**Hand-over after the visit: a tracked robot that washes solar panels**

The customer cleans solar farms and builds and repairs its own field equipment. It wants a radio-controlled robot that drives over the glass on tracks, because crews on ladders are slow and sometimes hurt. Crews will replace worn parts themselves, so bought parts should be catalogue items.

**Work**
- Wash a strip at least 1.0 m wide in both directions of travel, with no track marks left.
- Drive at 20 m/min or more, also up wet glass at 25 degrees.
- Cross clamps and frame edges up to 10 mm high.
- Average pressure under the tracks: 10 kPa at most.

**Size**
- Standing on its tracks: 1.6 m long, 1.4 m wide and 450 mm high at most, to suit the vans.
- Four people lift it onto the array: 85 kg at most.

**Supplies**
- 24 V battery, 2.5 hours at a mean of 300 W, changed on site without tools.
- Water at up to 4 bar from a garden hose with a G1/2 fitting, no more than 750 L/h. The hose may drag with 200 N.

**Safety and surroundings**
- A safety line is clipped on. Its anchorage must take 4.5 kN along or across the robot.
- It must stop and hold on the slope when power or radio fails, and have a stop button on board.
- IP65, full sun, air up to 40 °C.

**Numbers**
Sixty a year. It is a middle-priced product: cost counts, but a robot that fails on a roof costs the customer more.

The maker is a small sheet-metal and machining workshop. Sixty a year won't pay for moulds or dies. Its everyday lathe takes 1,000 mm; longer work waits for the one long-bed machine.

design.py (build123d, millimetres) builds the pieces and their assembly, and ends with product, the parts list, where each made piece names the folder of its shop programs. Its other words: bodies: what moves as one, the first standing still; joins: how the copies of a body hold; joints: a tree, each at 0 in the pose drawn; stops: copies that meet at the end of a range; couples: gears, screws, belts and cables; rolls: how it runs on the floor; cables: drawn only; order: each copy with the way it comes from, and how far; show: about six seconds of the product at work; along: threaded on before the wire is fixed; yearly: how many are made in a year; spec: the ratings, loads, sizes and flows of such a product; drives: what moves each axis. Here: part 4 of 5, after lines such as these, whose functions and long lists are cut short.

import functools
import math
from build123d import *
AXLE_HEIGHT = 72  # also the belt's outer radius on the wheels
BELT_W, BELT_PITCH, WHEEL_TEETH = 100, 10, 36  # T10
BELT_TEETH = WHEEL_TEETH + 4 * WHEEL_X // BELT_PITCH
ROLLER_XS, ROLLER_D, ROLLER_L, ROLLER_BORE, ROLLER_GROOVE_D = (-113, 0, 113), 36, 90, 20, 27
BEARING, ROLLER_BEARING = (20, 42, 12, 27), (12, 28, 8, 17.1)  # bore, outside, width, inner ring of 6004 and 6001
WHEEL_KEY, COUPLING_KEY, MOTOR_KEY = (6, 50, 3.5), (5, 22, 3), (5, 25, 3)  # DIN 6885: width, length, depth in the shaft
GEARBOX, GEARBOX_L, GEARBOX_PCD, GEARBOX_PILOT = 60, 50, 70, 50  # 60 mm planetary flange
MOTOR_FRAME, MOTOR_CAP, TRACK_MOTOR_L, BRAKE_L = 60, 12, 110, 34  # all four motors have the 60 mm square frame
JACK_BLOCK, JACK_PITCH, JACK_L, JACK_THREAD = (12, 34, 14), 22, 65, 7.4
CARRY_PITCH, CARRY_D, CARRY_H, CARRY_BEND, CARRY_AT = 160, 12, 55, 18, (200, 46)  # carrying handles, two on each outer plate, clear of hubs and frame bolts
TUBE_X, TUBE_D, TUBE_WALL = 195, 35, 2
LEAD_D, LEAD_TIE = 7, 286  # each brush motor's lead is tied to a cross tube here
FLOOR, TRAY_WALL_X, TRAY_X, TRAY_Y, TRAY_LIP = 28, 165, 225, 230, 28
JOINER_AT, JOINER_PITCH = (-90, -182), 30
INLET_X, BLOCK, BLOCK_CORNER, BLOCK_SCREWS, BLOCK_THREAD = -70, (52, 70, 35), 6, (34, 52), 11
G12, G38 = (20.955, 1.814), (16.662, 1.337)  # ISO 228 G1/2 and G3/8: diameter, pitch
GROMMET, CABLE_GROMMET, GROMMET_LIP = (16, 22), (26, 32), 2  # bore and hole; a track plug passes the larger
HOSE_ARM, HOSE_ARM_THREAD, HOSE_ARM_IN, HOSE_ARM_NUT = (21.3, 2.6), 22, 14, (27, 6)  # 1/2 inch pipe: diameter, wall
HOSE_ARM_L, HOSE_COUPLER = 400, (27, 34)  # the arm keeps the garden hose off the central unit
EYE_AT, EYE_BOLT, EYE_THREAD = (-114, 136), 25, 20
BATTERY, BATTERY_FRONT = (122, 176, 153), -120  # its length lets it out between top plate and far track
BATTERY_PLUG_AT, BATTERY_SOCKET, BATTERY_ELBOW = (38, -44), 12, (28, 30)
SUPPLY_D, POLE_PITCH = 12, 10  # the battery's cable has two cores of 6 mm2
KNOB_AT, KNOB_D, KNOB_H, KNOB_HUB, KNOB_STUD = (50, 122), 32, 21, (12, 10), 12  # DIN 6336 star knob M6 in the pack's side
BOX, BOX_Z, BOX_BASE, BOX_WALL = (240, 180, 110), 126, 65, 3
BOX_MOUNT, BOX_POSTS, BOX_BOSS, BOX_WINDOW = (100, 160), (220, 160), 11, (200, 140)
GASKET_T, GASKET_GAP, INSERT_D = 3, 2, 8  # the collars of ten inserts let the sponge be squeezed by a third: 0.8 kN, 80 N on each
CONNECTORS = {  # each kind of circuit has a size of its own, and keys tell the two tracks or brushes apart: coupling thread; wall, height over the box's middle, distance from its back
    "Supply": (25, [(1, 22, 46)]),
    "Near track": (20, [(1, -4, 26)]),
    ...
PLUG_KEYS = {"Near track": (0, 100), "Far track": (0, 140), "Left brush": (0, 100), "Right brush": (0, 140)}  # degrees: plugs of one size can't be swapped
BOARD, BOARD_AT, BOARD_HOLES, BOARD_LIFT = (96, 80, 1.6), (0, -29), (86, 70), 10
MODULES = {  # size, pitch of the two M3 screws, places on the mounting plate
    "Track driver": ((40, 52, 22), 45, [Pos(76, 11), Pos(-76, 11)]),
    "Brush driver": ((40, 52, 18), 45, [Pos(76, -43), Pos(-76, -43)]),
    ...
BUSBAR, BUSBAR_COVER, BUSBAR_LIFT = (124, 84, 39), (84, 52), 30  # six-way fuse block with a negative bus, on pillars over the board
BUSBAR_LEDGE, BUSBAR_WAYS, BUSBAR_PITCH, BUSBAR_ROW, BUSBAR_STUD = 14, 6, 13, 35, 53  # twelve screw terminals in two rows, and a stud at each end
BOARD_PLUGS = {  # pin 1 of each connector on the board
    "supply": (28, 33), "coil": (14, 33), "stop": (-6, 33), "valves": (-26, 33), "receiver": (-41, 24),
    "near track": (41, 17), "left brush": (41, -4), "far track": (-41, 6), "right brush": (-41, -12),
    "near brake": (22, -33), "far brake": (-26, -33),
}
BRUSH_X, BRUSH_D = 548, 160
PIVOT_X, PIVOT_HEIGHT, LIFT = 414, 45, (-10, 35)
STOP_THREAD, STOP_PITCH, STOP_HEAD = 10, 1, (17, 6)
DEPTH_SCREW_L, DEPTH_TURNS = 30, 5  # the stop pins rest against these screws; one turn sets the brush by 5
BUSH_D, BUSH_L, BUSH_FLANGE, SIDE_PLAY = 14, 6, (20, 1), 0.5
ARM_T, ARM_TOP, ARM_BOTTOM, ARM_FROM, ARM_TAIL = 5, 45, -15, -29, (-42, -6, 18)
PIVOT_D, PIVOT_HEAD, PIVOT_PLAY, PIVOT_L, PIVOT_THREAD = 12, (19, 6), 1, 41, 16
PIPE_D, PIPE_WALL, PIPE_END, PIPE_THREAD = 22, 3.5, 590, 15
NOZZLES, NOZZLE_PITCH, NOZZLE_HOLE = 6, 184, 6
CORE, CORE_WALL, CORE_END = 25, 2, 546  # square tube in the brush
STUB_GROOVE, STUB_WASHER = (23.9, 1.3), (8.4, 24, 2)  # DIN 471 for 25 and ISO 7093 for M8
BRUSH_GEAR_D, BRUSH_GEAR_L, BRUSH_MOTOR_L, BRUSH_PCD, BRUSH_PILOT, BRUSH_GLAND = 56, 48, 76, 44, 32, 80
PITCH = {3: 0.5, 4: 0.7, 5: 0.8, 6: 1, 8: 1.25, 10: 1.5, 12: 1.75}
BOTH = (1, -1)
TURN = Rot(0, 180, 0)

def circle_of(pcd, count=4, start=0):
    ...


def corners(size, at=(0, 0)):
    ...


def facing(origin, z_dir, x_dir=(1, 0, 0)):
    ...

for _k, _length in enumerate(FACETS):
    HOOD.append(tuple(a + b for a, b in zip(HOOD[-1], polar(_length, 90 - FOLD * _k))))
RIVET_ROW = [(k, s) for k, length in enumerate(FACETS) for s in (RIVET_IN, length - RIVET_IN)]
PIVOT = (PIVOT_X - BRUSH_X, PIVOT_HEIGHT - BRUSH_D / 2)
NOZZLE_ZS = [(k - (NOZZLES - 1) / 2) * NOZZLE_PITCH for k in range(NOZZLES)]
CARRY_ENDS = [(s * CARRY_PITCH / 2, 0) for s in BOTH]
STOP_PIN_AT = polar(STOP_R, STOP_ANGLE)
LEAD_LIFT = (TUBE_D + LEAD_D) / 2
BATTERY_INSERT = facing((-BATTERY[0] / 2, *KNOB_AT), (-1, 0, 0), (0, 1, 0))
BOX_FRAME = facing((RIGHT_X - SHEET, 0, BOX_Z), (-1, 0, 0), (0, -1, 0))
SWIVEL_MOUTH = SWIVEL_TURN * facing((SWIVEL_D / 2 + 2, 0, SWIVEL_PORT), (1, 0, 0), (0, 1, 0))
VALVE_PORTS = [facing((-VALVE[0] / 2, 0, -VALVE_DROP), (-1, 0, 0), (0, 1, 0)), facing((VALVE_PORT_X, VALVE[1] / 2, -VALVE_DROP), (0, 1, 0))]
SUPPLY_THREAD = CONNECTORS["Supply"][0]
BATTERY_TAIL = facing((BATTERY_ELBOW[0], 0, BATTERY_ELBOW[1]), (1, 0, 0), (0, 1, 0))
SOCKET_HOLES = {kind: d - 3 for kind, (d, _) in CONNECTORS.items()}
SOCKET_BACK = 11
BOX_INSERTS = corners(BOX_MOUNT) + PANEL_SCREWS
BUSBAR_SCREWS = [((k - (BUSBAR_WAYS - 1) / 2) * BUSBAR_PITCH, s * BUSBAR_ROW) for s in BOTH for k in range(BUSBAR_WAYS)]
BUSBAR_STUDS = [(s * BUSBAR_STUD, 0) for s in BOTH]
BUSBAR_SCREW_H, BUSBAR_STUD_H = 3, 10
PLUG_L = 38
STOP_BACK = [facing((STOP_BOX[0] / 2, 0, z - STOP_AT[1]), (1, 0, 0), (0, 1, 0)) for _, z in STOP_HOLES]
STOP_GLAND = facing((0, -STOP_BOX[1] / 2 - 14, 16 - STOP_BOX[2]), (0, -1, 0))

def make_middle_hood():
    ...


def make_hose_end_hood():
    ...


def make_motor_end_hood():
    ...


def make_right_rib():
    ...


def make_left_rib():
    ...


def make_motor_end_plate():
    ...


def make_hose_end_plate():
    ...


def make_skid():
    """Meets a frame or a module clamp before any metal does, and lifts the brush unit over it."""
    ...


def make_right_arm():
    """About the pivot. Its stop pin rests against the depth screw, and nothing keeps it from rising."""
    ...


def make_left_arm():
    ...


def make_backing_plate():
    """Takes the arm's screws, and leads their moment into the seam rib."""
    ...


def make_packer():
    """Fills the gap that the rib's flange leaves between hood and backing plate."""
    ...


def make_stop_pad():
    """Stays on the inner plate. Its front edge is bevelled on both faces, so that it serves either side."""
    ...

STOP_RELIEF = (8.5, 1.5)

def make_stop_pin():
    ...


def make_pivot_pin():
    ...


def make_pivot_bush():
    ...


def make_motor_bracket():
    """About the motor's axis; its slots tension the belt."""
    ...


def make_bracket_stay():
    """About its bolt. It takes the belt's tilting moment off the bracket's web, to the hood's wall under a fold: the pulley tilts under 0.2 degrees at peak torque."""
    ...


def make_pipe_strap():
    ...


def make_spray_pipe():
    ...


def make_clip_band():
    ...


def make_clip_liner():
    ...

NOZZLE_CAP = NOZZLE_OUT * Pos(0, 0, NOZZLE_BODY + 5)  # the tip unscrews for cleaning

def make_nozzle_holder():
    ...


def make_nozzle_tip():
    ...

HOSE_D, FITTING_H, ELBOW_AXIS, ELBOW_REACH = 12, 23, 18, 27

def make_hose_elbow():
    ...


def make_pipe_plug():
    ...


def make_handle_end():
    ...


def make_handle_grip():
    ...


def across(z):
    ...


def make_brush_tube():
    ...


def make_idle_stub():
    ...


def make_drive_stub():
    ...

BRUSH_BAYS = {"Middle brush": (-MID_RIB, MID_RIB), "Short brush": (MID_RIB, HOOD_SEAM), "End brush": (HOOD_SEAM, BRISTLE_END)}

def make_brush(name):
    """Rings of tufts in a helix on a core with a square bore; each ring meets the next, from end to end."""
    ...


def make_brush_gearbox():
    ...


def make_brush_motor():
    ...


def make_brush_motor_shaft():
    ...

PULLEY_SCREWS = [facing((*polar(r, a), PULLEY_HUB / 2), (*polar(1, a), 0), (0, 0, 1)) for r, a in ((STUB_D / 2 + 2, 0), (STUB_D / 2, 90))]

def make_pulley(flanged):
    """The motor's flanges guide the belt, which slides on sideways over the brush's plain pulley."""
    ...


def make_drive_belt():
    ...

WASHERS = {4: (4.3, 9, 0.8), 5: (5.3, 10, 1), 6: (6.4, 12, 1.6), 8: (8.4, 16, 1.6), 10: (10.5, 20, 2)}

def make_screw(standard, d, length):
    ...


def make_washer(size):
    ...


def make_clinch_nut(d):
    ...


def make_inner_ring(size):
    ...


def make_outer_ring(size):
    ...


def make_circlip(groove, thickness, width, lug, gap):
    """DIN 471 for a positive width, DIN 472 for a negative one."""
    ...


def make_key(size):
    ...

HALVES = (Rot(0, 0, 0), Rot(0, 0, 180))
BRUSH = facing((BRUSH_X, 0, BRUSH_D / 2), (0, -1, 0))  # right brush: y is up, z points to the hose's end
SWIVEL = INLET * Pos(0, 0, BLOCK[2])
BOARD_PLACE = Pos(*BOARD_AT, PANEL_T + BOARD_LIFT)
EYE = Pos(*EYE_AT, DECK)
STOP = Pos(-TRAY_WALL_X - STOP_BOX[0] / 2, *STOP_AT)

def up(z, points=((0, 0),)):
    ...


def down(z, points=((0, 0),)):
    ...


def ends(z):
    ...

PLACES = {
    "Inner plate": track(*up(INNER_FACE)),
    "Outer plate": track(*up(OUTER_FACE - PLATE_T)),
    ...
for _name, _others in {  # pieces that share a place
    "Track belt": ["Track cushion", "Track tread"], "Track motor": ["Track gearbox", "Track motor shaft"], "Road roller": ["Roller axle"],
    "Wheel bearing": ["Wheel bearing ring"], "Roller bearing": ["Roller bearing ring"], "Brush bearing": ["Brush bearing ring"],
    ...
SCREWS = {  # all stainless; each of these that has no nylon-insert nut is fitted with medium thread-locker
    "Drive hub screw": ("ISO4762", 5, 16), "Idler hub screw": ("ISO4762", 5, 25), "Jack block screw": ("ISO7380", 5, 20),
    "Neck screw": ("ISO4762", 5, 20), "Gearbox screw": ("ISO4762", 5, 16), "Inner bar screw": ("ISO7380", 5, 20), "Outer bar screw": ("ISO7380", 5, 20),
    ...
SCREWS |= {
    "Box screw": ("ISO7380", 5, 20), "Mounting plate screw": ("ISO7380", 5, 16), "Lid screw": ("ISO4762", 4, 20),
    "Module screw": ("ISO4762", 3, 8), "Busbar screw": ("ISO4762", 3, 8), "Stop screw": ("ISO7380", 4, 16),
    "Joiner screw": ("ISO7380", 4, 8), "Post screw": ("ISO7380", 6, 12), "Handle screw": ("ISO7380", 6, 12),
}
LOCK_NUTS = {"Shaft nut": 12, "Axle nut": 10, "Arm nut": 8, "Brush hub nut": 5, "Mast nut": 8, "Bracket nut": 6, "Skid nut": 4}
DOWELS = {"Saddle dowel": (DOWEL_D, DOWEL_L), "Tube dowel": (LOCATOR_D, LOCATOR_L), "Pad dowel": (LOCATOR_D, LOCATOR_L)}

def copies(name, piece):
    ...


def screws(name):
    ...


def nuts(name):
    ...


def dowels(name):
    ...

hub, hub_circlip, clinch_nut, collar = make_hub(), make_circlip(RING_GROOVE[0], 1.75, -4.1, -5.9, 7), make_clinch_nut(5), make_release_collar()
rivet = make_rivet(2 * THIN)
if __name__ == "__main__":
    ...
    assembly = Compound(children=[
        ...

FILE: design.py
        *screws("Stop screw"),  # Stop screw
        *copies("Middle hood", make_middle_hood()),  # Middle hood
        *copies("Hose end hood", make_hose_end_hood()),  # Hose end hood
        *copies("Motor end hood", make_motor_end_hood()),  # Motor end hood
        *copies("Right rib", make_right_rib()),  # Right rib
        *copies("Left rib", make_left_rib()),  # Left rib
        *copies("Rib rivet", rivet),  # Rib rivet
        *copies("Hood rivet", rivet),  # Hood rivet
        *copies("Seam rivet", rivet),  # Seam rivet
        *copies("Backing plate", make_backing_plate()),  # Backing plate
        *copies("Packer", make_packer()),  # Packer
        *screws("Backing screw"),  # Backing screw
        *copies("End nut", make_clinch_nut(4)),  # End nut
        *screws("End screw"),  # End screw
        *copies("Hose end plate", make_hose_end_plate()),  # Hose end plate
        *copies("Motor end plate", make_motor_end_plate()),  # Motor end plate
        *copies("Skid", make_skid()),  # Skid
        *screws("Skid screw"),  # Skid screw
        *nuts("Skid nut"),  # Skid nut
        *copies("Hood nut", clinch_nut),  # Hood nut
        *copies("Right arm", make_right_arm()),  # Right arm
        *copies("Left arm", make_left_arm()),  # Left arm
        *screws("Arm screw"),  # Arm screw
        *copies("Pivot bush", make_pivot_bush()),  # Pivot bush
        *copies("Stop pad", make_stop_pad()),  # Stop pad
        *dowels("Pad dowel"),  # Pad dowel
        *screws("Pad bolt"),  # Pad bolt
        *copies("Depth screw", make_screw("ISO4026", 6, DEPTH_SCREW_L)),  # Depth screw
        *copies("Pivot pin", make_pivot_pin()),  # Pivot pin
        *copies("Stop pin", make_stop_pin()),  # Stop pin
        *copies("Arm washer", make_washer(WASHERS[8])),  # Arm washer
        *nuts("Arm nut"),  # Arm nut
        *copies("Handle end", make_handle_end()),  # Handle end
        *copies("Handle grip", make_handle_grip()),  # Handle grip
        *screws("Handle screw"),  # Handle screw
        *copies("Pipe strap", make_pipe_strap()),  # Pipe strap
        *screws("Strap screw"),  # Strap screw
        *copies("Clip band", make_clip_band()),  # Clip band
        *copies("Clip liner", make_clip_liner()),  # Clip liner
        *screws("Clip screw"),  # Clip screw
        *copies("Spray pipe", make_spray_pipe()),  # Spray pipe
        *copies("Nozzle holder", make_nozzle_holder()),  # Nozzle holder
        *copies("Nozzle tip", make_nozzle_tip()),  # Nozzle tip
        *copies("Hose elbow", make_hose_elbow()),  # Hose elbow
        *copies("Elbow collar", collar),  # Elbow collar
        *copies("Pipe plug", make_pipe_plug()),  # Pipe plug
        *copies("Brush hub", hub),  # Brush hub
        *copies("Brush bearing", make_outer_ring(BEARING)),  # Brush bearing
        *copies("Brush bearing ring", make_inner_ring(BEARING)),  # Brush bearing ring
        *copies("Brush hub circlip", hub_circlip),  # Brush hub circlip
        *screws("Brush hub screw"),  # Brush hub screw
        *nuts("Brush hub nut"),  # Brush hub nut
        *copies("Brush tube", make_brush_tube()),  # Brush tube
        *copies("Idle stub", make_idle_stub()),  # Idle stub
        *copies("Drive stub", make_drive_stub()),  # Drive stub
        *copies("Stub washer", make_washer(STUB_WASHER)),  # Stub washer
        *screws("Stub screw"),  # Stub screw
        *copies("Stub circlip", make_circlip(STUB_GROOVE[0], 1.2, 3, 4.4, 4)),  # Stub circlip
        *copies("Middle brush", make_brush("Middle brush")),  # Middle brush
        *copies("Short brush", make_brush("Short brush")),  # Short brush
        *copies("End brush", make_brush("End brush")),  # End brush
        *copies("Motor bracket", make_motor_bracket()),  # Motor bracket
        *copies("Bracket washer", make_washer(WASHERS[6])),  # Bracket washer
        *screws("Bracket screw"),  # Bracket screw
        *nuts("Bracket nut"),  # Bracket nut
        *copies("Bracket stay", make_bracket_stay()),  # Bracket stay
        *screws("Stay screw"),  # Stay screw
        *copies("Stay washer", make_washer(WASHERS[5])),  # Stay washer
        *screws("Stay bolt"),  # Stay bolt
        *copies("Stay nut", clinch_nut),  # Stay nut
        *copies("Brush gearbox", make_brush_gearbox()),  # Brush gearbox
        *copies("Brush motor", make_brush_motor()),  # Brush motor
        *copies("Brush motor shaft", make_brush_motor_shaft()),  # Brush motor shaft
        *screws("Brush motor screw"),  # Brush motor screw
        *copies("Pulley key", make_key(MOTOR_KEY)),  # Pulley key
        *copies("Pulley", make_pulley(flanged=True)),  # Pulley
        *copies("Brush pulley", make_pulley(flanged=False)),  # Brush pulley
        *screws("Pulley screw"),  # Pulley screw
        *copies("Drive belt", make_drive_belt()),  # Drive belt
    ])


# ================================================================ the product
def named(names, unit=None, pick=slice(None)):
    """Copies of one or more pieces: all, or those of the first or second track or brush unit; pick takes some of these."""
    found = []
    for name in [names] if isinstance(names, str) else names:
        numbers = range(1, len(PLACES[name]) + 1)
        if unit is not None:
            numbers = numbers[unit * len(numbers) // 2:(unit + 1) * len(numbers) // 2]
        found += [f"{name}-{n}" for n in (numbers[pick] if isinstance(pick, slice) else [numbers[k] for k in pick])]
    return found


def one(name, unit=None, k=0):
    return named(name, unit)[k]


def place_of(copy):
    name, number = copy.rsplit("-", 1)
    return PLACES[name][int(number) - 1]


def point(place, x=0, y=0, z=0):
    return [round(v, 2) for v in (place * Pos(x, y, z)).position]


def heading(place, way=(0, 0, 1)):
    return [round(v, 4) + 0 for v in (place * Pos(*way)).position - place.position]


def made(material, finish, *names, **words):
    return {name: {"folder": name.lower().replace(" ", "_"), "material": material, "finish": finish, **words} for name in names}


def bought(title, *parts, **words):
    """Each part of a unit: its name, material, finish, grams and threads."""
    return {name: {"bought": title, "material": material, "finish": finish, "grams": grams, **({"threads": threads} if threads else {}), **words}
            for name, material, finish, grams, *threads in parts}


def thread(size, place, length, male=False):
    d, pitch = size if isinstance(size, tuple) else (size, PITCH[size])
    return {"male": male, "d": d, "pitch": pitch, "from": point(place), "to": point(place, z=-length)}


def threads(size, places, length):
    return [thread(size, place, length) for place in places]


BAR, SHEET_ALLOY, STAINLESS, ACETAL = "aluminium 6061-T6", "aluminium 5052-H32", "stainless steel 304", "acetal (POM)"
SHAFT_STEEL = "stainless steel 420"
BRIGHT, BARE, BLACK, ANODISED = "stainless steel", "aluminium", "black plastic", "#8e9296 anodised aluminium"
PIECES = {
    **made(BAR, ANODISED, "Inner plate", "Outer plate", "Idler hub"),
    **made(BAR, BARE, "Track wheel", "Wheel sleeve", "Spacer", "Tie bar", "Motor neck", "Slider", "Jack block", "Saddle", "Inlet block", "Spray pipe",
           "Road roller", "Backing plate", "Mounting plate", "Bracket stay", "Idler wheel", "Tether strut", "Tether mast", "Mast packer"),
    **made(BAR, ANODISED, "Track hub", "Brush hub", folder="hub"),
    **made(SHAFT_STEEL, BRIGHT, "Drive shaft", "Idler axle", "Coupling", "Pivot pin", "Stop pin"),
    **made(STAINLESS, BRIGHT, "Shaft washer", "Roller axle", "Tube plug", "Cross tube", "Idle stub", "Drive stub", "Brush tube", "Right arm", "Left arm",
           "Idler spacer", "Battery pin"),
    **made(SHEET_ALLOY, BARE, "Tray", "Left upright", "Right upright", "Battery angle", "Hose end plate", "Motor end plate", "Motor bracket",
           "Middle hood", "Hose end hood", "Motor end hood", "Right rib", "Left rib", "Pipe strap", "Packer"),
    **made(BAR, "#3b3e43 paint", "Top plate"),
    **made(BAR, "#c9b23a anodised aluminium", "Stop pad"),
    **made(ACETAL, BLACK, "Skid"),
    **made("foam", "black rubber", "Box gasket"),  # closed-cell EPDM sponge
    **made("FR4", "green plastic", "Controller board"),
    **bought(f"track belt T10 x {BELT_W}, {BELT_TEETH} teeth, aramid cords, guide rib, foam cushion and 45 Shore A tread",
             ("Track belt", "TPU", "#d9d6cc rubber", 640), ("Track cushion", "foam", "black rubber", 480), ("Track tread", "rubber", "#c8323c rubber", 1050)),
    **bought("brushless planetary gear motor 24 V 200 W, 3000 rpm, 40:1, with spring brake and Hall sensors, IP65",
             ("Track gearbox", "steel", "aluminium", 1000, *threads(5, up(0, circle_of(GEARBOX_PCD, 4, 45)), 12)),
             ("Track motor", "steel", "black paint", 1400), ("Track motor shaft", "steel", "bright steel", 80)),
    **bought("brushless planetary gear motor 24 V 120 W, 2500 rpm, 10:1, 60 mm frame, with Hall sensors, IP65",
             ("Brush gearbox", "steel", "aluminium", 650, *threads(5, up(0, circle_of(BRUSH_PCD, 4, 45)), 10)),
             ("Brush motor", "steel", "black paint", 1000), ("Brush motor shaft", "steel", "bright steel", 70)),
    **bought("timing pulley HTD 5M, 30 teeth, 15 mm belt, bore 14, keyway, two flanges", ("Pulley", "aluminium 6061", BARE, 95, *threads(5, [p * TURN for p in PULLEY_SCREWS], 7))),
    **bought("timing pulley HTD 5M, 30 teeth, 15 mm belt, bore 14, keyway, no flanges", ("Brush pulley", "aluminium 6061", BARE, 88, *threads(5, [p * TURN for p in PULLEY_SCREWS], 7))),
    **bought("timing belt HTD 5M, 15 wide, endless, 425 long, 85 teeth", ("Drive belt", "rubber", "black rubber", 22)),
    **{name: bought(f"roller brush segment {BRUSH_D} x {b - a}, PA612 tufts in a PP core, {CORE} square bore", (name, "PA6", "#1c2a9c plastic", round(2.3 * (b - a))))[name]
       for name, (a, b) in BRUSH_BAYS.items()},
    # All bearings are stainless and sealed on both sides (S6004-2RS, S6001-2RS)
    **{name + part: {"bought": f"BEARING {size}"} for name, size in (("Wheel bearing", 6004), ("Idler bearing", 6004), ("Brush bearing", 6004), ("Roller bearing", 6001))
       for part in ("", " ring")},
    **bought("bore circlip DIN 472 42 x 1.75, groove 44.5 x 1.85", *[(name, "stainless spring steel 301", BRIGHT, 5.4) for name in ("Track hub circlip", "Brush hub circlip")], flexible=True),
    **bought("shaft circlip DIN 471 20 x 1.2, groove 19 x 1.3", ("Shaft circlip", "stainless spring steel 301", BRIGHT, 1.3), flexible=True),
    **bought("shaft circlip DIN 471 25 x 1.2, groove 23.9 x 1.3", ("Stub circlip", "stainless spring steel 301", BRIGHT, 1.9), flexible=True),
    **bought("large washer ISO7093 M8, 24 x 2, stainless", ("Stub washer", STAINLESS, BRIGHT, 6.2)),
    **bought("shaft circlip DIN 471 12 x 1, groove 11.5 x 1.1", ("Roller circlip", "stainless spring steel 301", BRIGHT, 0.5), flexible=True),
    **{name: bought(f"parallel key DIN6885 A {w} x {w} x {length}, {steel}", (name, steel, BRIGHT, round(w * w * length / 135, 1)))[name]
       for name, (w, length, _), steel in (("Wheel key", WHEEL_KEY, STAINLESS), ("Pulley key", MOTOR_KEY, STAINLESS),
                                           ("Coupling key", COUPLING_KEY, "steel C45"), ("Track motor key", MOTOR_KEY, "steel C45"))},
    **bought("blind rivet 4 x 8, dome, aluminium, grip 3 to 5", *[(name, "aluminium AlMg3.5", BARE, 0.5) for name in ("Rib rivet", "Hood rivet", "Seam rivet")], set=True),
    **{name: {"bought": f"CLINCH M{d}", "material": STAINLESS, "finish": BRIGHT} for name, d in (("Foot nut", 5), ("Deck nut", 5), ("Angle nut", 5), ("Hood nut", 5), ("Stay nut", 5), ("End nut", 4))},
    **{name: {"bought": f"{standard} M{d}x{length}", "material": STAINLESS, "finish": BRIGHT} for name, (standard, d, length) in SCREWS.items()},
    **{name: {"bought": f"ISO10511 M{d}", "material": STAINLESS, "finish": BRIGHT} for name, d in LOCK_NUTS.items()},
    **{name: {"bought": f"ISO7089 M{d}", "material": STAINLESS, "finish": BRIGHT} for name, d in (("Axle washer", 10), ("Frame washer", 10), ("Arm washer", 8), ("Bracket washer", 6), ("Stay washer", 5), ("Lid washer", 4))},
    **bought(f"socket cap screw M6 x {JACK_L}, fully threaded, with a nylon locking patch", ("Jack screw", STAINLESS, BRIGHT, 15, thread(6, Pos(), JACK_L, True))),
    **bought(f"socket set screw M6 x {DEPTH_SCREW_L}, flat point, with a nylon locking patch", ("Depth screw", STAINLESS, BRIGHT, 5, thread(6, Pos(), DEPTH_SCREW_L, True))),
    **{name: {"bought": f"ISO2338 {d}x{length}", "material": STAINLESS, "finish": BRIGHT} for name, (d, length) in DOWELS.items()},
    **bought("flanged plain bush 12 x 14 x 6, flange 20, plastic", ("Pivot bush", ACETAL, BLACK, 0.6)),
    **bought("cable tie 4.8 x 200, black nylon, 220 N", ("Cable tie", "PA6", BLACK, 1.5)),
    **bought("bonded seal G 1/2, 21.54 x 28.58 x 2.49, stainless and EPDM", ("Seal ring", STAINLESS, BRIGHT, 3.6), ("Seal lip", "rubber EPDM", "black rubber", 0.3)),
    **bought("bow handle with bar, 224 between its M6 inserts", ("Handle end", "PA6-GF30", BLACK, 45, thread(6, TURN, 12)), ("Handle grip", "aluminium", BARE, 60)),
    **bought("bar handle, 224 between its M6 inserts", ("Handle post", "PA6-GF30", BLACK, 16, thread(6, TURN, 11)), ("Handle bar", "aluminium", BARE, 70),
             ("Post cap", "aluminium", BARE, 1.5)),
    **bought(f"bow handle, stainless, {CARRY_D} mm bar, {CARRY_PITCH} between its M6 threads, {CARRY_H} high",
             ("Carrying handle", STAINLESS, BRIGHT, 210, *threads(6, down(0, CARRY_ENDS), 12))),
    **bought("rubber-lined pipe clip for 22 mm, stainless band 12 wide, M5", ("Clip band", STAINLESS, BRIGHT, 8.2), ("Clip liner", "rubber EPDM", "black rubber", 2.3)),
    **bought("clamp-on flat fan nozzle with O-ring for 22 mm pipe, 110 degrees, 0.8 L/min at 3 bar",
             ("Nozzle holder", "PP", BLACK, 12, thread((12, 1), NOZZLE_CAP, 5, True)), ("Nozzle tip", ACETAL, "white plastic", 3, thread((12, 1), NOZZLE_CAP, 5))),
    **bought("push-in elbow G3/8 with O-ring, 12 mm tube, swivelling, for water, 10 bar", ("Hose elbow", "PBT-GF30", BLACK, 38, thread(G38, Pos(), 8, True)), ("Elbow collar", ACETAL, "blue plastic", 0.8)),
    **bought("push-in fitting G3/8 with O-ring, 12 mm tube, straight, for water, 10 bar", ("Hose fitting", "brass", "nickel", 45, thread(G38, Pos(), 8, True)), ("Fitting collar", ACETAL, "blue plastic", 0.8)),
    **bought("screw plug G3/8 with a captive EPDM ring, stainless", ("Pipe plug", STAINLESS, BRIGHT, 26, thread(G38, Pos(), 12, True))),
    **bought("water swivel joint G1/2, 90 degrees, ball bearing, 10 bar",
             ("Swivel stem", STAINLESS, BRIGHT, 150, thread(G12, Pos(), 12, True)), ("Swivel body", "aluminium", "#1f3fae anodised aluminium", 170),
             ("Swivel head", "brass", "brass", 520, thread(G12, SWIVEL_MOUTH, 15)), ("Swivel cap", "brass", "chrome", 30)),
    **bought(f"pipe nipple G1/2 x {HOSE_ARM_L}, threaded at both ends, stainless",
             ("Hose arm", STAINLESS, BRIGHT, 480, *[thread(G12, end, HOSE_ARM_THREAD, True) for end in (TURN, Pos(0, 0, HOSE_ARM_L))])),
    **bought(f"pipe coupler G1/2 x {HOSE_COUPLER[1]}, stainless, fitted with PTFE tape", ("Hose coupler", STAINLESS, BRIGHT, 62, thread(G12, TURN, HOSE_COUPLER[1]))),
    **bought("sealing lock nut G1/2 with a captive PTFE ring", ("Hose arm nut", "brass", "black paint", 14, thread(G12, TURN, HOSE_ARM_NUT[1]))),
    **bought(f"swivel eye bolt M10 x {EYE_BOLT}, stainless, working load 5 kN in every direction, breaking load 20 kN",
             ("Tether bolt", STAINLESS, BRIGHT, 40, thread(10, Pos(), EYE_BOLT, True)), ("Tether eye", STAINLESS, BRIGHT, 85)),
    **bought("double solenoid water valve 24 V 2 x 6 W, normally closed, G1/2 in on a swivel nipple with strainer, 2 x G3/8 out, 10 bar, IP65",
             ("Water valve", "PA6-GF30", BLACK, 160, thread(G12, Pos(0, 0, 12), 12, True), *threads(G38, VALVE_PORTS, 10)), ("Valve coil", "copper", BLACK, 90)),
    **bought("lithium battery pack 24 V 35 Ah, 80 A, with protection board, thermistor and isolator, in a case with grip and M6 insert, IP65",
             ("Battery", "ABS", BLACK, 5500, thread(6, BATTERY_INSERT, KNOB_STUD - 1), thread((SUPPLY_THREAD, 1), Pos(*BATTERY_PLUG_AT, BATTERY[2] + BATTERY_SOCKET), 9, True))),
    **bought(f"star knob {KNOB_D}, M6x{KNOB_STUD} stainless stud, DIN 6336", ("Battery knob", "PA6-GF30", BLACK, 14, thread(6, Pos(), KNOB_STUD, True))),
    **{name: bought(f"rubber grommet {bore} for a {hole} hole in 3 mm sheet", (name, "rubber", "black rubber", grams))[name]
       for name, (bore, hole), grams in (("Grommet", GROMMET, 2), ("Cable grommet", CABLE_GROMMET, 3))},
    **bought("angled battery plug M25, 2 poles, keyed, 80 A, for 12 mm cable, IP67", ("Battery plug", "PA6", BLACK, 60, thread((SUPPLY_THREAD, 1), Pos(0, 0, BATTERY_SOCKET), 9))),
    **bought("cable joiner, 3 poles, 16 A, a seal for each lead, IP68, with two M4 inserts", ("Lead joiner", "PA6", BLACK, 25, *threads(4, down(0, [(s * JOINER_PITCH / 2, 0) for s in BOTH]), 7))),
    **bought("enclosure 240 x 180 x 110 with lid gasket, vent and blind brass inserts, IP66, holes and back window cut by its maker",
             ("Control box", "PC", "#b4b7b9 plastic", 300, *threads(5, down(-GASKET_GAP, BOX_INSERTS), GASKET_GAP + BOX_BOSS - 2), *threads(4, up(BOX_BASE, corners(BOX_POSTS)), 12)),
             ("Box lid", "PC", "#b4b7b9 plastic", 305)),
    **bought("brushless motor driver 24 V 20 A with Hall inputs, enable input and current limit", ("Track driver", "aluminium", "black paint", 70)),
    **bought("brushless motor driver 24 V 12 A with Hall inputs, enable input and current limit", ("Brush driver", "aluminium", "blue paint", 55)),
    **bought("covered fuse holder with two M5 studs and MIDI fuse 32 V 50 A", ("Fuse holder", "PA6", BLACK, 60)),
    **bought("fuse holder with blade fuse 32 V 3 A", ("Control fuse", "PA6", BLACK, 12)),
    **bought("DC contactor 24 V 80 A, coil 24 V 4 W", ("Contactor", "PA6", BLACK, 180)),
    **bought("covered six-way fuse block with negative bus, 100 A, two M5 studs, twelve M4 terminals, blade fuses 32 V: 2 x 20 A, 2 x 15 A, 2 A", ("Busbar", "PA6", BLACK, 250)),
    **bought("radio receiver 433 MHz, 5 V 0.2 W, serial output, safety relay, aerial inside", ("Receiver", "ABS", BLACK, 15)),
    **bought("brass board pillar M3, 10 long, with a 5 mm stud", ("Standoff", "brass", "brass", 2.2, thread(3, Pos(), 5, True), thread(3, Pos(0, 0, BOARD_LIFT), 6))),
    **bought(f"brass board pillar M3, {BUSBAR_LIFT} long, with a 6 mm stud", ("Busbar pillar", "brass", "brass", 6.6, thread(3, Pos(), 6, True), thread(3, Pos(0, 0, BUSBAR_LIFT), 6))),
    **bought("latching mushroom stop button, twist release, two NC contacts, in a sealed box with two M4 inserts and a four-core lead, IP66",
             ("Stop button", "PA6", "yellow plastic", 95, *threads(4, STOP_BACK, 8)), ("Stop head", "PA6", "red plastic", 14)),
}
for _kind, _contacts, _seal, _grams in (
    ("Supply", "2 x 80 A", "a 12 mm cable", 28),
    *[(kind, "3 x 25 A and 7 x 2 A", "an 8 mm cable", 14) for kind in ("Near track", "Far track")],
    *[(kind, "3 x 15 A and 5 x 2 A", "a 7 mm cable", 10) for kind in ("Left brush", "Right brush")],
    ("Valve", "3 x 4 A", "three 3 mm leads", 6), ("Stop", "4 x 4 A", "a 5 mm cable", 8),
):
    _coupling, _panel = (CONNECTORS[_kind][0], 1), (SOCKET_HOLES[_kind], 1)
    _keyed = "keys at {} and {} degrees".format(*PLUG_KEYS[_kind]) if _kind in PLUG_KEYS else "keyed"
    PIECES |= bought(f"circular panel socket M{_coupling[0]}, {_keyed}, contacts {_contacts}, IP67",
                     (f"{_kind} socket", "PA6", BLACK, _grams, thread(_panel, Pos(), SOCKET_BACK, True), thread(_coupling, Pos(0, 0, 12), 9, True)))
    PIECES |= bought(f"panel nut M{_panel[0]} x 1", (f"{_kind} socket nut", "PA6", BLACK, 1, thread(_panel, Pos(0, 0, -BOX_WALL), 4)))
    PIECES |= bought(f"circular cable plug M{_coupling[0]}, {_keyed}, contacts {_contacts}, with a seal for {_seal}, IP67",
                     (f"{_kind} plug", "PA6", BLACK, 1.5 * _grams, thread(_coupling, Pos(0, 0, 12), 9)))
for _name, _threads in {  # where made pieces screw together or take a pipe thread
    "Inlet block": [thread(G12, Pos(0, 0, BLOCK[2]), BLOCK[2]), *threads(5, down(0, corners(BLOCK_SCREWS)), BLOCK_THREAD)],
    "Spray pipe": threads(G38, ends(PIPE_END), PIPE_THREAD),
    "Pivot pin": [thread(8, down(-PIVOT_L)[0], PIVOT_THREAD, True)],
    "Stop pin": [thread((STOP_THREAD, STOP_PITCH), Pos(0, 0, -STOP_RELIEF[1]), ARM_T + SIDE_PLAY - STOP_RELIEF[1], True)],
    "Right arm": [thread((STOP_THREAD, STOP_PITCH), Pos(*STOP_PIN_AT, ARM_T), ARM_T)],
    "Left arm": [thread((STOP_THREAD, STOP_PITCH), Pos(*STOP_PIN_AT), ARM_T)],
}.items():
    PIECES[_name]["threads"] = _threads

# ---------------------------------------------------------------- what moves
TRACKS, BRUSHES = ("near", "far"), ("right", "left")
ON_SHAFT = ["Track wheel", "Wheel key", "Wheel sleeve", "Wheel bearing ring", "Drive shaft", "Shaft circlip", "Coupling", "Coupling screw", "Coupling key",
            "Track motor shaft", "Track motor key"]
ON_ARM = ["Middle hood", "Hose end hood", "Motor end hood", "Right rib", "Left rib", "Rib rivet", "Hood rivet", "Seam rivet", "Hose end plate", "Motor end plate",
          "End nut", "End screw", "Backing plate", "Packer", "Backing screw", "Skid", "Skid screw", "Skid nut", "Stop pin",
          "Bracket stay", "Stay screw", "Stay washer", "Stay bolt", "Stay nut",
          "Hood nut", "Right arm", "Left arm", "Arm screw", "Pivot bush", "Handle end", "Handle grip", "Handle screw", "Pipe strap", "Strap screw", "Clip band",
          "Clip liner", "Clip screw", "Spray pipe", "Nozzle holder", "Nozzle tip", "Hose elbow", "Elbow collar", "Pipe plug", "Brush hub", "Brush bearing",
          "Brush hub circlip", "Brush hub screw", "Brush hub nut", "Motor bracket", "Bracket washer", "Bracket screw", "Bracket nut", "Brush gearbox",
          "Brush motor", "Brush motor screw", "Drive belt"]
ON_BRUSH = ["Brush tube", "Idle stub", "Drive stub", "Stub washer", "Stub screw", "Stub circlip", "Brush bearing ring", *BRUSH_BAYS]
BODIES = {"frame": named("Tray"), "swivel": named(["Swivel body", "Swivel head", "Swivel cap", "Hose arm", "Hose arm nut", "Hose coupler"]),
          "tether eye": named("Tether eye"), "stop": named("Stop head")}
JOINTS = [{"name": "swivel", "type": "hinge", "on": "frame", "moves": "swivel", "at": point(SWIVEL), "axis": [0, 0, 1]},
          {"name": "tether eye", "type": "hinge", "on": "frame", "moves": "tether eye", "at": point(EYE), "axis": [0, 0, 1]},
          {"name": "stop", "type": "slide", "on": "frame", "moves": "stop", "at": point(PLACES["Stop head"][0]), "axis": heading(PLACES["Stop head"][0], (0, 0, -1)),
           "range": [0, 5], "holds_by": ["Stop head-1", "Stop button-1"]}]
STOPS, COUPLES, DRIVES = [], [], []


def hinge(name, copies, on, place, axis=(0, 1, 0), **words):
    BODIES[name] = copies
    JOINTS.append({"name": name, "type": "hinge", "on": on, "moves": name, "at": point(place), "axis": list(axis), **words})


for _u, _side in enumerate(TRACKS):
    _drive, _idler = named(["Track wheel", "Idler wheel"], _u)
    hinge(f"{_side} drive", named(ON_SHAFT, _u) + named(["Shaft washer", "Shaft nut"], _u, [0]), "frame", place_of(_drive))
    hinge(f"{_side} idler", named(["Idler wheel", "Idler bearing"], _u), "frame", place_of(_idler))
    COUPLES.append({"follows": f"{_side} idler", "drive": f"{_side} drive", "between": [_idler, _drive], "belt": one("Track belt", _u)})
    for _k, _roller in enumerate(named("Road roller", _u)):
        hinge(f"{_side} roller {_k + 1}", [_roller] + named("Roller bearing", _u, [2 * _k, 2 * _k + 1]), "frame", place_of(_roller))
        COUPLES.append({"follows": f"{_side} roller {_k + 1}", "drive": f"{_side} drive", "between": [_roller, _drive], "belt": one("Track belt", _u)})
    DRIVES.append({"joint": f"{_side} drive", "by": named(["Track motor", "Track motor shaft"], _u), "rated": 22, "peak": 40, "speed": 450, "brake": True})

for _u, _side in enumerate(BRUSHES):
    _across = heading(HALVES[_u] * BRUSH)
    _setters = {f"{_side} depth screw {_k + 1}": _screw for _k, _screw in enumerate(named("Depth screw", _u))}
    for _name, _screw in _setters.items():
        hinge(_name, [_screw], "frame", place_of(_screw), (0, 0, 1), type="screw", pitch=PITCH[6], range=[0, 360 * DEPTH_TURNS])
    # The unit's weight holds its stop pins against the depth screws; a step lifts it off them.
    hinge(f"{_side} arm", named(ON_ARM, _u), "frame", HALVES[_u] * BRUSH * Pos(*PIVOT), _across, range=list(LIFT),
          after=dict.fromkeys(_setters, 360 * DEPTH_TURNS), holds_by="load")
    STOPS += [{"joint": f"{_side} arm", "at": end, "between": [one("Stop pin", _u), one("Stop pad", _u)]} for end in LIFT]
    _pulleys = named(["Brush pulley", "Pulley"], _u)
    for _k, (_name, _own) in enumerate(((f"{_side} brush", ON_BRUSH), (f"{_side} brush motor", ["Brush motor shaft"]))):
        hinge(_name, named(_own, _u) + [_pulleys[_k]] + named("Pulley key", _u, [_k]) + named("Pulley screw", _u, [2 * _k, 2 * _k + 1]), f"{_side} arm", place_of(_pulleys[_k]), _across)
    COUPLES.append({"follows": f"{_side} brush", "drive": f"{_side} brush motor", "between": _pulleys, "belt": one("Drive belt", _u)})
    DRIVES.append({"joint": f"{_side} brush motor", "by": named(["Brush motor", "Brush motor shaft"], _u), "rated": 3.8, "peak": 7, "speed": 1500})


# ---------------------------------------------------------------- joins
def pairs(how, firsts, seconds):
    return [[a, b, how] for a, b in zip(firsts, seconds, strict=True)]


def repeated(copies, *counts):
    return [copy for copy, count in zip(copies, counts * len(copies)) for _ in range(count)]


JOINS = [
    *pairs("weld", named("Tube plug"), repeated(named("Cross tube"), 2)),  # ground flush, for the saddles to slide over
    *pairs("tie", named("Cable tie"), named("Cross tube")),
    *pairs("clamp", named("Saddle"), repeated(named("Cross tube"), 2)),
    *pairs("press", named("Saddle dowel"), named("Saddle")),
    *pairs("press", named("Tube dowel"), named("Tube plug", None, [0, 2])),
    *pairs("press", named("Pad dowel"), named("Stop pad")),
    *pairs("press", named("Post cap"), named("Handle post")),
    *pairs("press", named("Idler bearing"), repeated(named("Idler wheel"), 2)),
    *pairs("press", named(["Idle stub", "Drive stub"]), 2 * named("Brush tube")),
    *pairs("weld", named(["Idle stub", "Drive stub"]), 2 * named("Brush tube")),  # TIG on all four flats, in vee blocks; ground flush, and straightened to 0.1 at the journals
    *pairs("press", named("Stay nut"), named("Motor bracket")),
    *pairs("press", named("Roller bearing"), repeated(named("Road roller"), 2)),
    *pairs("press", named("Foot nut"), repeated(named(["Left upright", "Right upright"]), 2)),
    *pairs("press", named("Angle nut"), 2 * named("Tray")),
    *pairs("press", named("Deck nut"), repeated(named(["Left upright", "Right upright"]), 2, 4)),
    *pairs("clamp", named("Nozzle holder"), repeated(named("Spray pipe"), NOZZLES)),
    *pairs("clamp", named("Clip liner"), repeated(named("Spray pipe"), 2)),
    *pairs("press", named(["Swivel body", "Swivel cap"]), 2 * named("Swivel head")),  # the swivel is sold whole, with its own balls and seal
]
for _u in (0, 1):
    JOINS += [
        *pairs("press", named("Wheel bearing ring", _u, [1]), named("Drive shaft", _u)),
        *pairs("press", named("Brush bearing ring", _u, [1]), named("Drive stub", _u)),
        *pairs("press", named("Pivot bush", _u), named(["Right arm", "Left arm"], _u)),
        *pairs("press", named("Hood nut", _u), repeated(named(["Hose end hood", "Motor end hood"], _u), 4)),
        *pairs("press", named("End nut", _u), repeated(named(["Hose end plate", "Motor end plate"], _u), len(RIVET_ROW))),
    ]

# ---------------------------------------------------------------- order of assembly
OVER, UNDER, AHEAD, BEHIND, ABOVE, BELOW = (0, 0, 1), (0, 0, -1), (1, 0, 0), (-1, 0, 0), (0, 1, 0), (0, -1, 0)


def first(copies):
    return [{"put": copies}]


def put(copies, way=OVER, travel=45):
    """Steps that bring copies in from a side of their own: one step for all that come from the same direction."""
    steps = {}
    for copy in copies:
        steps.setdefault(tuple(heading(place_of(copy), way)), []).append(copy)
    return [{"put": together, "from": list(side), "travel": travel} for side, together in steps.items()]


def group(name, steps, way=None, travel=45):
    """Built aside, then brought in from a side of its first piece."""
    built = [{"group": name, "steps": steps}]
    if way is None:
        return built + first(["@" + name])
    base = next(copy for copy in members(steps))
    return built + [{"put": ["@" + name], "from": heading(place_of(base), way), "travel": travel}]


def members(steps):
    for step in steps:
        yield from members(step["steps"]) if "group" in step else [copy for copy in step["put"] if copy[0] != "@"]


def bearing(name, unit, *pick):
    return named([name, name + " ring"], unit, pick)


def hub_group(hub, rings, circlip):
    return group(hub.replace("-", " "), first([hub]) + put(rings) + put(circlip), OVER)


def jack_steps(u, k):
    steps = first(named("Jack screw", u, [k])) + put(named("Jack block", u, [k]), BEHIND)
    side = heading(place_of(one("Jack block", u, k)))
    return [{"group": f"jack {2 * u + k + 1}", "steps": steps}, {"put": [f"@jack {2 * u + k + 1}"], "from": side, "travel": 30}] + put(named("Jack block screw", u, [2 * k, 2 * k + 1]))


def track_steps(u):
    n, side = functools.partial(named, unit=u), TRACKS[u]
    shaft = (first(n("Drive shaft")) + put(n("Wheel key")) + put(bearing("Wheel bearing", u, 1), UNDER) + put(n("Shaft circlip"), UNDER)
             + put(n("Coupling key")) + put(n("Coupling"), UNDER) + put(n("Coupling screw"), OVER, 20))
    motor = first(n(["Track gearbox", "Track motor", "Track motor shaft"])) + put(n("Track motor key"))
    drive = first(n("Motor neck")) + group(f"{side} drive shaft", shaft, UNDER, 200) + group(f"{side} gear motor", motor, UNDER) + [
        {"put": [screw], "path": [heading(place_of(screw), (0, 0, 17)), heading(place_of(screw), (*side_way, 0))]}
        for screw, side_way in zip(n("Gearbox screw"), circle_of(40, 4, 45))]
    idler = first(n("Idler wheel")) + put(bearing("Idler bearing", u, 1)) + put(n("Idler spacer", pick=[0]), OVER, 70) + put(bearing("Idler bearing", u, 0))
    outer = (first(n("Outer plate")) + jack_steps(u, 1) + hub_group(one("Track hub", u), bearing("Wheel bearing", u, 0), n("Track hub circlip")) + put(n("Drive hub screw"))
             + put(n("Idler hub")) + put(n("Slider"), UNDER) + put(n("Idler hub screw"))
             + put(n("Carrying handle")) + put(n("Carrying handle screw")))
    steps = (first(n("Inner plate")) + group(f"{side} drive unit", drive, OVER, 180) + put(n("Neck screw")) + jack_steps(u, 0)
             + put(n("Idler axle")) + put(n("Axle washer")) + put(n("Axle nut")) + put(n("Track wheel"), OVER, 140) + put(n("Wheel sleeve"), OVER, 70)
             + group(f"{side} idler wheel", idler, OVER, 145) + put(n("Idler spacer", pick=[1]), OVER, 75))
    for k in range(len(ROLLER_XS)):
        roller = first(n("Roller axle", pick=[k])) + put(bearing("Roller bearing", u, 2 * k)) + put(n("Road roller", pick=[k]), UNDER, 110) + put(bearing("Roller bearing", u, 2 * k + 1))
        steps += group(f"{side} road roller {k + 1}", roller + put(n("Roller circlip", pick=[2 * k, 2 * k + 1])), OVER)
    return (steps + put(n("Tie bar")) + put(n("Inner bar screw")) + [{"put": n(["Track belt", "Track cushion", "Track tread"]), "in_place": "wound"}] + put(n("Spacer"), OVER, 120)
            + group(f"{side} outer side", outer, OVER, 70) + [{"put": n("Outer bar screw"), "path": [heading(place_of(one("Outer bar screw", u)), (0, 0, 22)), [0, 0, -60]]}] + put(n("Shaft washer")) + put(n("Shaft nut")))


def cross_tube_steps(u):
    n = functools.partial(named, unit=u)
    return (first(n("Cross tube")) + put(n("Tube plug")) + put(n("Saddle", pick=[0]), OVER, 230) + put(n("Saddle", pick=[1]), UNDER, 230)
            + put(n("Saddle dowel")) + put(n("Pinch screw")) + put(n("Tube dowel")))


def central_steps():
    case = first(named("Control box")) + put(named([f"{kind} socket" for kind in CONNECTORS])) + put(named([f"{kind} socket nut" for kind in CONNECTORS]), UNDER, 12.5)
    box = (first(named("Mounting plate")) + put(named([*MODULES, "Standoff"])) + put(named("Module screw")) + put(named("Controller board")) + put(named("Busbar pillar"))
           + put(named("Box gasket"), OVER, 60) + group("case", case, OVER, 60) + put(named("Mounting plate screw")) + put(named("Busbar")) + put(named("Busbar screw"))
           + put(named("Box lid"), UNDER) + put(named("Lid washer")) + put(named("Lid screw"), OVER, 70))
    left = first(named("Left upright")) + put(named(["Foot nut", "Deck nut"], None, [0, 1]), OVER, 10) + put(named(["Grommet", "Cable grommet"]), UNDER, 15)
    right = (first(named("Right upright")) + put(named("Foot nut", None, [2, 3]) + named("Deck nut", None, slice(2, 6)), OVER, 10)
             + group("control box", box, OVER, 60) + put(named("Box screw")))
    angle = first(named("Battery angle")) + put(named("Battery pin"), OVER, 20) + put(named("Pin screw"), OVER, 20)
    mast = first(named("Tether mast")) + put(named(["Stop button", "Stop head"]), BEHIND) + put(named("Stop screw"))
    strut = [{"put": named("Tether strut"), "path": [[-5, 0, 0], [0, 0, 100]]}] + put(named("Strut screw"), OVER, 20)
    tether = (group("mast", mast, ABOVE, 220) + put(named("Mast screw"), OVER, 20)
              + put(named("Mast packer"), ABOVE, 70) + put(named("Mast bolt")) + put(named("Mast nut"), OVER, 20))
    top = (first(named("Top plate")) + put(named("Inlet block")) + put(named("Block screw")) + put(named(["Seal ring", "Seal lip"]), OVER, 15)
           + [{"put": named(["Water valve", "Valve coil"]), "from": list(UNDER), "travel": 30}] + put(named(["Hose fitting", "Fitting collar"]))
           + put(named(["Swivel stem", "Swivel body", "Swivel head", "Swivel cap"])))
    return (first(named("Tray")) + put(named("Angle nut"), OVER, 10) + [{"put": named(["Handle post", "Post cap", "Handle bar"], u), "from": list(OVER), "travel": 30} for u in (0, 1)] + put(named("Post screw"))
            + put(named("Lead joiner")) + put(named("Joiner screw")) + group("battery stop", angle, OVER) + put(named("Angle screw")) + strut
            + group("right wall", right, OVER, 100) + group("left wall", left, OVER, 230) + put(named("Floor screw")) + tether
            + group("top", top)[:1] + [{"put": ["@top"], "path": [[0, 0, 1], [30, 0, 0], [0, 0, 80]]}]
            + put(named("Deck screw")) + put(named(["Tether bolt", "Tether eye"])) + put(named([f"{kind} plug" for kind in CONNECTORS])))


def brush_steps(u):
    n, side, row = functools.partial(named, unit=u), BRUSHES[u], len(RIVET_ROW)
    ribs = ["Right rib", "Left rib"]
    steps = (first(n("Middle hood")) + put(n(ribs, pick=[0, 1]), BELOW, 150) + put(n("Rib rivet"), OVER, 15)
             + put(n("Right rib", pick=[2])) + put(n("Left rib", pick=[2]), UNDER) + put(n("Seam rivet"), OVER, 15))
    for k, (hood, way) in enumerate((("Hose end hood", OVER), ("Motor end hood", UNDER))):
        steps += group(f"{side} {hood.lower()}", first(n(hood)) + put(n("Hood nut", pick=slice(4 * k, 4 * k + 4)), OVER, 10), way)
    inward = heading(HALVES[u], AHEAD)
    steps += put(n("Hood rivet"), OVER, 15) + [{"put": n(name), "from": inward, "travel": 20} for name in ("Packer", "Backing plate")] + put(n("Backing screw"), OVER, 20)
    for k, arm in enumerate(("Right arm", "Left arm")):
        steps += group(f"{side} unit's {arm.lower()}", first(n(arm)) + put(n("Pivot bush", pick=[k]), OVER, 20), BEHIND)
    steps += put(n("Arm screw"), OVER, 22) + put(n("Bracket stay"), BEHIND) + put(n("Stay screw"), OVER, 15)
    steps += [{"put": n(["Handle end", "Handle grip"]), "from": heading(place_of(one("Handle grip", u))), "travel": 30}] + put(n("Handle screw"), OVER, 20)
    roller = (first(n("Brush tube")) + put(n(["Idle stub", "Drive stub"]), OVER, 50)
              + put(n("Middle brush"), OVER, 780) + put(n("Short brush"), OVER, 470) + put(n("End brush"), OVER, 310) + put(n("Stub circlip"), OVER, 90))
    # Worn segments slide out at the hose's end, once the stub's screw, the end plate and one circlip are off; belt and drive stay as they are.
    steps += group(f"{side} roller", roller, BELOW, 200)
    for k, (plate, way) in enumerate((("Hose end plate", OVER), ("Motor end plate", UNDER))):
        four = slice(4 * k, 4 * k + 4)
        end = (first(n(plate)) + put(n("End nut", pick=slice(k * row, (k + 1) * row)), OVER, 10)
               + hub_group(one("Brush hub", u, k), bearing("Brush bearing", u, k), n("Brush hub circlip")[:k])
               + put(n("Brush hub screw", pick=four)) + put(n("Brush hub nut", pick=four))
               + put(n("Skid", pick=[k]), way) + put(n("Skid screw", pick=[2 * k, 2 * k + 1])) + put(n("Skid nut", pick=[2 * k, 2 * k + 1]), OVER, 15))
        steps += group(f"{side} {plate.lower()}", end, way, 70)
    bracket = first(n("Motor bracket")) + put(n("Stay nut"), OVER, 10)
    motor = (first(n(["Brush gearbox", "Brush motor", "Brush motor shaft"])) + group(f"{side} motor bracket", bracket, UNDER) + put(n("Brush motor screw"))
             + put(n("Pulley key", pick=[1]), OVER, 10) + put(n("Pulley")) + put(n("Pulley screw", pick=[2, 3]), OVER, 20))
    steps += (put(n("End screw"), OVER, 15) + put(n("Stub washer")) + put(n("Stub screw"))
              + put(n("Pulley key", pick=[0]), OVER, 10) + put(n("Brush pulley")) + put(n("Pulley screw", pick=[0, 1]), OVER, 20)
              + group(f"{side} brush drive", motor, AHEAD, 60) + put(n("Bracket washer")) + put(n("Bracket screw")) + put(n("Bracket nut"), OVER, 15)
              + [{"put": n("Drive belt"), "in_place": "wound"}] + put(n("Stay washer")) + put(n("Stay bolt")))
    bar = first(n("Spray pipe"))
    for k in range(NOZZLES // 2):
        if k == NOZZLES // 2 - 1:
            bar += [{"put": n(["Clip band", "Clip liner"], pick=[j]), "from": heading(place_of(one("Spray pipe", u)), way), "travel": 230} for j, way in enumerate((OVER, UNDER))]
        for j, way in ((NOZZLES // 2 + k, OVER), (NOZZLES // 2 - 1 - k, UNDER)):
            bar += put(n(["Nozzle holder", "Nozzle tip"], pick=[j]), way, PIPE_END + 20 - abs(NOZZLE_ZS[j]))
    bar += put(n("Pipe plug")) + [{"put": n(["Hose elbow", "Elbow collar"]), "from": heading(place_of(one("Hose elbow", u))), "travel": 20}]
    return (steps + put(n("Pipe strap"), ABOVE) + put(n("Strap screw"))
            + [{"group": f"{side} spray bar", "steps": bar}, {"put": [f"@{side} spray bar"], "from": heading(place_of(one("Clip band", u))), "travel": 45}] + put(n("Clip screw")))


ORDER = group("near track", track_steps(0)) + group("right cross tube", cross_tube_steps(0), UNDER) + group("left cross tube", cross_tube_steps(1), OVER)
ORDER += group("far track", track_steps(1), OVER) + put(named("Frame washer")) + put(named("Frame bolt"), OVER, 160)
ORDER += group("central unit", central_steps(), OVER, 130)
ORDER += [{"put": [screw for screw in named("Tray screw") if s * point(place_of(screw))[0] > 0], "path": [[0, 0, 25], [s * 100, 0, 60]]} for s in BOTH]
for _k, _way in enumerate(2 * (OVER, UNDER)):
    ORDER += group(f"stop pad {_k + 1}", first(named("Stop pad", None, [_k])) + put(named(["Pad dowel", "Depth screw"], None, [_k])), _way, 20)
ORDER += put(named("Arm washer", None, [2, 3, 6, 7]), OVER, 25) + put(named("Pad bolt"), OVER, 25)
for _u, _side in enumerate(BRUSHES):  # each stands on its brush, with its pivots at their height, and is pushed over the pads
    ORDER += group(f"{_side} brush unit", brush_steps(_u), AHEAD, 150)
ORDER += put(named(["Pivot pin", "Stop pin"])) + put(named("Arm washer", None, [0, 1, 4, 5]), OVER, 25) + put(named("Arm nut"), OVER, 25) + [{"put": named("Cable tie"), "in_place": "tied"}]
# The battery is changed without tools: with the hose arm swung aside and plug and knob off, it slides toward the far track and lifts out. Fuses and box lid are then free too.
ORDER += [{"put": named("Battery"), "path": [[0, 275, 0], [40, 0, 0], [0, 0, 250]]}] + put(named("Battery knob"), OVER, 15)
ORDER += [{"put": named("Battery plug"), "path": [[0, 0, BATTERY_SOCKET], [0, -100, 0]]}]
ORDER += group("hose arm", first(named("Hose arm")) + put(named("Hose arm nut"), UNDER, 30) + put(named("Hose coupler"), OVER, 20), OVER)


# ---------------------------------------------------------------- cables and hoses
def run(d, finish, start, *through, end, on="frame", carried=0):
    """From one mouth to another, each a place whose z points out of it; the end and the last points may be carried by a moving body."""
    points = [start.position, *map(Vector, through), end.position]
    ways = [heading(start)]
    for a, b, c in zip(points, points[1:], points[2:]):
        ways.append([round(v, 3) for v in ((b - a) / (b - a).length ** 2 + (c - b) / (c - b).length ** 2).normalized()])
    ways.append(heading(end, UNDER))
    bodies = ["frame"] * (len(points) - 1 - carried) + [on] * (1 + carried)
    return {"d": d, "finish": finish, "through": [[body, [round(v, 1) for v in p], way] for body, p, way in zip(bodies, points, ways)]}


def turned(points):
    return [(-x, -y, z) for x, y, z in points]


def terminal(name, k=0, x=0, y=0):
    return PLACES[name][k] * Pos(x, y, MODULES[name][0][2])


def busbar_screw(k):
    """The first three of each row of six are fused; the others are the negative bus."""
    return PLACES["Busbar"][0] * Pos(*BUSBAR_SCREWS[k], BUSBAR_LEDGE + BUSBAR_SCREW_H)


def busbar_stud(k):
    """Negative, then positive."""
    return PLACES["Busbar"][0] * Pos(*BUSBAR_STUDS[k], BUSBAR_LEDGE + BUSBAR_STUD_H)


def header(name, x=0):
    return BOX_FRAME * BOARD_PLACE * Pos(BOARD_PLUGS[name][0] + x, BOARD_PLUGS[name][1], BOARD[2])


def socket_pin(kind, k=0, x=0, y=0):
    return PLACES[f"{kind} socket"][k] * Pos(x, y, -SOCKET_BACK) * TURN


def plug_tail(kind, k=0, x=0, z=0):
    """x runs along the robot, z up."""
    return Pos(x, 0, z) * PLACES[f"{kind} plug"][k] * Pos(0, 0, PLUG_L)


def boxed(*points):
    return [point(BOX_FRAME, *p) for p in points]


RED, DARK, WHITE, GREY, BLUE = "red plastic", "black rubber", "white plastic", "grey plastic", "#1668d8 plastic"
TRACK_GLANDS = [p * Pos(0, 14, -GEARBOX_L - TRACK_MOTOR_L - 14) * TURN for p in PLACES["Track motor"]]
BRUSH_GLANDS = [p * across(-BRUSH_GLAND) * Pos(0, 0, MOTOR_FRAME / 2 + 10) for p in PLACES["Brush motor"]]
TIED = [(TUBE_X, LEAD_TIE + s * 5, AXLE_HEIGHT + LEAD_LIFT) for s in (-1, 1)]
OVER_TRACK = [*TIED, (198, 307, 100), (232, 322, 155), (284, 357, 182), (339, 413, 178), (383, 467, 170), (403, 502, 152)]  # each lead arches free over its track, 26 clear of the tread
HOSE_ENDS = [p * Pos(0, 0, -16) for p in PLACES["Fitting collar"] + PLACES["Elbow collar"]]
BATTERY_PLUG = PLACES["Battery plug"][0]
JACKET_END = BATTERY_PLUG * BATTERY_TAIL * Pos(0, 0, -BATTERY_ELBOW[0] / 2)
COIL_LEADS = [p * Pos(-9, 8, 36) for p in PLACES["Valve coil"]]


def joiner_end(side, y):
    return facing((JOINER_AT[0] + side * 26, JOINER_AT[1] + y, FLOOR + 8), (side, 0, 0), (0, 1, 0))


# Rails and who draws on them:
#   24 V battery, 80 A: battery plug, one round 2 x 6 mm2 cable, supply plug and socket (80 A), 50 A fuse; from there to the contactor and the control fuse.
#   24 V drives, 32 A rated, 58 A for seconds: contactor, fuse block, a blade fuse and a pair of 2.5 mm2 wires for each of the four drivers.
#     Track motors (10 A rated, 18 A peak, 20 A fuse) and their Hall sensors: track drivers, M20 sockets, one hybrid cable each.
#     Brush motors (6 A rated, 11 A peak, 15 A fuse) and their Hall sensors: brush drivers, M16 sockets, one hybrid cable each.
#   24 V control, 1.5 A: the 3 A control fuse, beside the main one. The board's outputs switch the two brakes (0.3 A each, M20 sockets, the motors' cables),
#     the two water valves (0.25 A each, M12 socket, lead joiner) and the contactor's coil (0.17 A).
#     One contact of the stop button and the receiver's safety relay are in series with that coil and the brakes: either cuts the drives and sets the brakes.
#     The button's second contact breaks the enable line of all four drivers. Both come in by a four-core lead and the M14 socket.
#     The board charges the busbar through 22 ohms and the 2 A fuse before the contactor closes, and reads it: a welded contactor bars the next start.
#   5 V, 0.5 A, from the board's converter: controller, receiver, thermistor, and the speed and direction lines to the four drivers.
# Heat leaves through the mounting plate and the right upright (1.4 W/K) and the box's walls (0.6 W/K). At the rated load, 47 W and 10 W of sun
# put the box 28 K over the air, at 300 W 14 K; the controller slows the drives when its thermistor reads 70 C.
# A cable of several cores is drawn as one, to the middle of its plug or row of terminals
CABLES = [
    run(HOSE_D, BLUE, HOSE_ENDS[0], (-130, 0, 223), (-146, 2, 223), (-182, 28, 220), (-271, 150, 207), (-374, 260, 210), (-492, 390, 214), (-600, 520, 207), (-652, 588, 184), point(HOSE_ENDS[3], 1.5, z=27), point(HOSE_ENDS[3], z=19),
        end=HOSE_ENDS[3], on="left arm", carried=5),
    run(HOSE_D, BLUE, HOSE_ENDS[1], (-50, 52, 223), (-35, 87, 224), (10, 110, 226), (70, 122, 226), (130, 132, 212), (169, 108, 180), (185, 58, 160),
        (221, 8, 180), (287, -35, 210), (380, -110, 234), (464, -200, 238), (542, -300, 229), (607, -400, 211), (648, -490, 196), (663, -567, 187), point(HOSE_ENDS[2], z=22),
        end=HOSE_ENDS[2], on="right arm", carried=6),
    run(SUPPLY_D, DARK, JACKET_END, point(JACKET_END, z=11), (-13, -147, 192), (-18, -191, 100), (5, -206, 74), (70, -226, 87), (93, -206, 126), end=plug_tail("Supply")),
    run(8, DARK, plug_tail("Near track"), (146, -198, 123), (196, -180, 127), (245, -137, 128), (286, -90, 151), (306, -16, 138), (293, -13, 95), (281, -40, 81), end=TRACK_GLANDS[0]),
    run(8, DARK, plug_tail("Far track"), (75, 191, 199), (57, 191, 219), (24, 143, 240), (3, 124, 239), (-46, 98, 233), (-103, 72, 223), (-141, 58, 213), (-195, 39, 181), (-248, 30, 129), (-268, 45, 104),
        end=TRACK_GLANDS[1]),
    run(5, DARK, plug_tail("Stop"), (106, 180, 183), (80, 177, 207), (51, 160, 223), (10, 139, 233), (-47, 111, 235), (-104, 78, 228), (-139, 67, 221), (-171, 83, 212), (-184, 150, 192),
        end=STOP * STOP_GLAND),
    run(LEAD_D, DARK, plug_tail("Right brush"), (103, 192, 147), (148, 226, 125), (195, 261, 100), *OVER_TRACK, end=BRUSH_GLANDS[0], on="right arm", carried=1),
    run(LEAD_D, DARK, plug_tail("Left brush"), (91, -189, 85), (80, -200, 43), (20, -222, 34), (-70, -220, 35), (-112, -219, 46), (-135, -228, 84), (-194, -264, 97), *turned(OVER_TRACK),
        end=BRUSH_GLANDS[1], on="left arm", carried=1),
    *[run(3, colour, plug_tail("Valve", 0, x, z), (122 + x, -178, 82 + z), (130 + x, -198 + y, 62), (112, -212 + y, 44), (62, -206 + y, 48), (12, -200 + y, 64), (-32, -188 + y, 46), end=joiner_end(1, y))
      for colour, x, z, y in ((RED, -2, 1, -4), (WHITE, 2, 1, 4), (DARK, 0, -2, 0))],
    *[run(4, DARK, lead, (x, -84, 228), (-122 + s * 3, -128 - s * 3, 204), (-140, -154 - s * 3, 140), (-146, -176 - s * 3, 64), end=joiner_end(-1, -s * 3))
      for lead, s, x in zip(COIL_LEADS, BOTH, (-76, -102))],
    # inside the battery's plug, from the pack's two poles
    *[run(4.5, colour, BATTERY_PLUG * Pos(-4, s * POLE_PITCH / 2, BATTERY_SOCKET), point(BATTERY_PLUG, 1, s * 4, 25), end=JACKET_END * Pos(s * 2.5, 0) * TURN)
      for colour, s in zip((RED, DARK), BOTH)],
    # inside the control box: each wire leaves its terminal straight and keeps a radius of about three diameters
    run(4.5, RED, socket_pin("Supply", x=4), *boxed((91, 33, 58), (78, 50, 54)), end=terminal("Fuse holder", x=4, y=-19)),
    run(4.5, DARK, socket_pin("Supply", x=-4), *boxed((74, 3, 92), (62, -15, 94)), end=busbar_stud(0)),
    run(4.5, RED, terminal("Fuse holder", x=-5, y=22), *boxed((38, 47, 65), (29, 37, 81), (18, 31, 83)), end=terminal("Contactor", x=6, y=-11)),
    run(4.5, RED, terminal("Contactor", x=-9, y=-9), *boxed((-29, 17, 85), (-44, -11, 96)), end=busbar_stud(1)),
    run(5, DARK, socket_pin("Near track", x=2), *boxed((83, 4, 48), (74, 12, 49), (67, 20, 44)), end=terminal("Track driver", x=-13, y=14)),
    run(5, DARK, socket_pin("Far track", x=2), *boxed((-92, 51, 56), (-80, 34, 50)), end=terminal("Track driver", 1, x=0, y=12)),
    run(4, DARK, socket_pin("Left brush"), *boxed((96, -25, 54)), end=terminal("Brush driver", x=11, y=-2)),
    run(4, DARK, socket_pin("Right brush"), *boxed((-87, 0, 52), (-86, -12, 49)), end=terminal("Brush driver", 1, x=-12, y=4)),
    run(4, GREY, socket_pin("Stop"), *boxed((-75, 35, 35), (-59, 27, 39), (-45, 20, 41)), end=header("stop")),
    run(3.2, RED, busbar_screw(1), *boxed((21, 11, 81), (37, 9, 75), (64, 5, 58)), end=terminal("Track driver", x=8, y=-8)),
    run(3.2, DARK, busbar_screw(5), *boxed((60, 0, 83), (73, -1, 44)), end=terminal("Track driver", x=-2, y=-12)),
    run(3.2, RED, busbar_screw(0), *boxed((-50, 7, 83), (-71, 5, 62)), end=terminal("Track driver", 1, x=2, y=-12)),
    run(3.2, DARK, busbar_screw(3), *boxed((-13, 6, 92), (-47, 14, 92), (-75, 8, 63)), end=terminal("Track driver", 1, x=-6, y=-4)),
    run(3.2, RED, busbar_screw(7), *boxed((25, -78, 79), (39, -78, 72), (63, -69, 55)), end=terminal("Brush driver", x=4, y=-12)),
    run(3.2, DARK, busbar_screw(11), *boxed((43, -58, 82), (65, -48, 67)), end=terminal("Brush driver", x=-6, y=-10)),
    run(3.2, RED, busbar_screw(6), *boxed((-50, -59, 84), (-71, -52, 52)), end=terminal("Brush driver", 1, x=6, y=-10)),
    run(3.2, DARK, busbar_screw(9), *boxed((-35, -66, 80), (-46, -66, 72), (-63, -62, 55)), end=terminal("Brush driver", 1, x=-4, y=-12)),
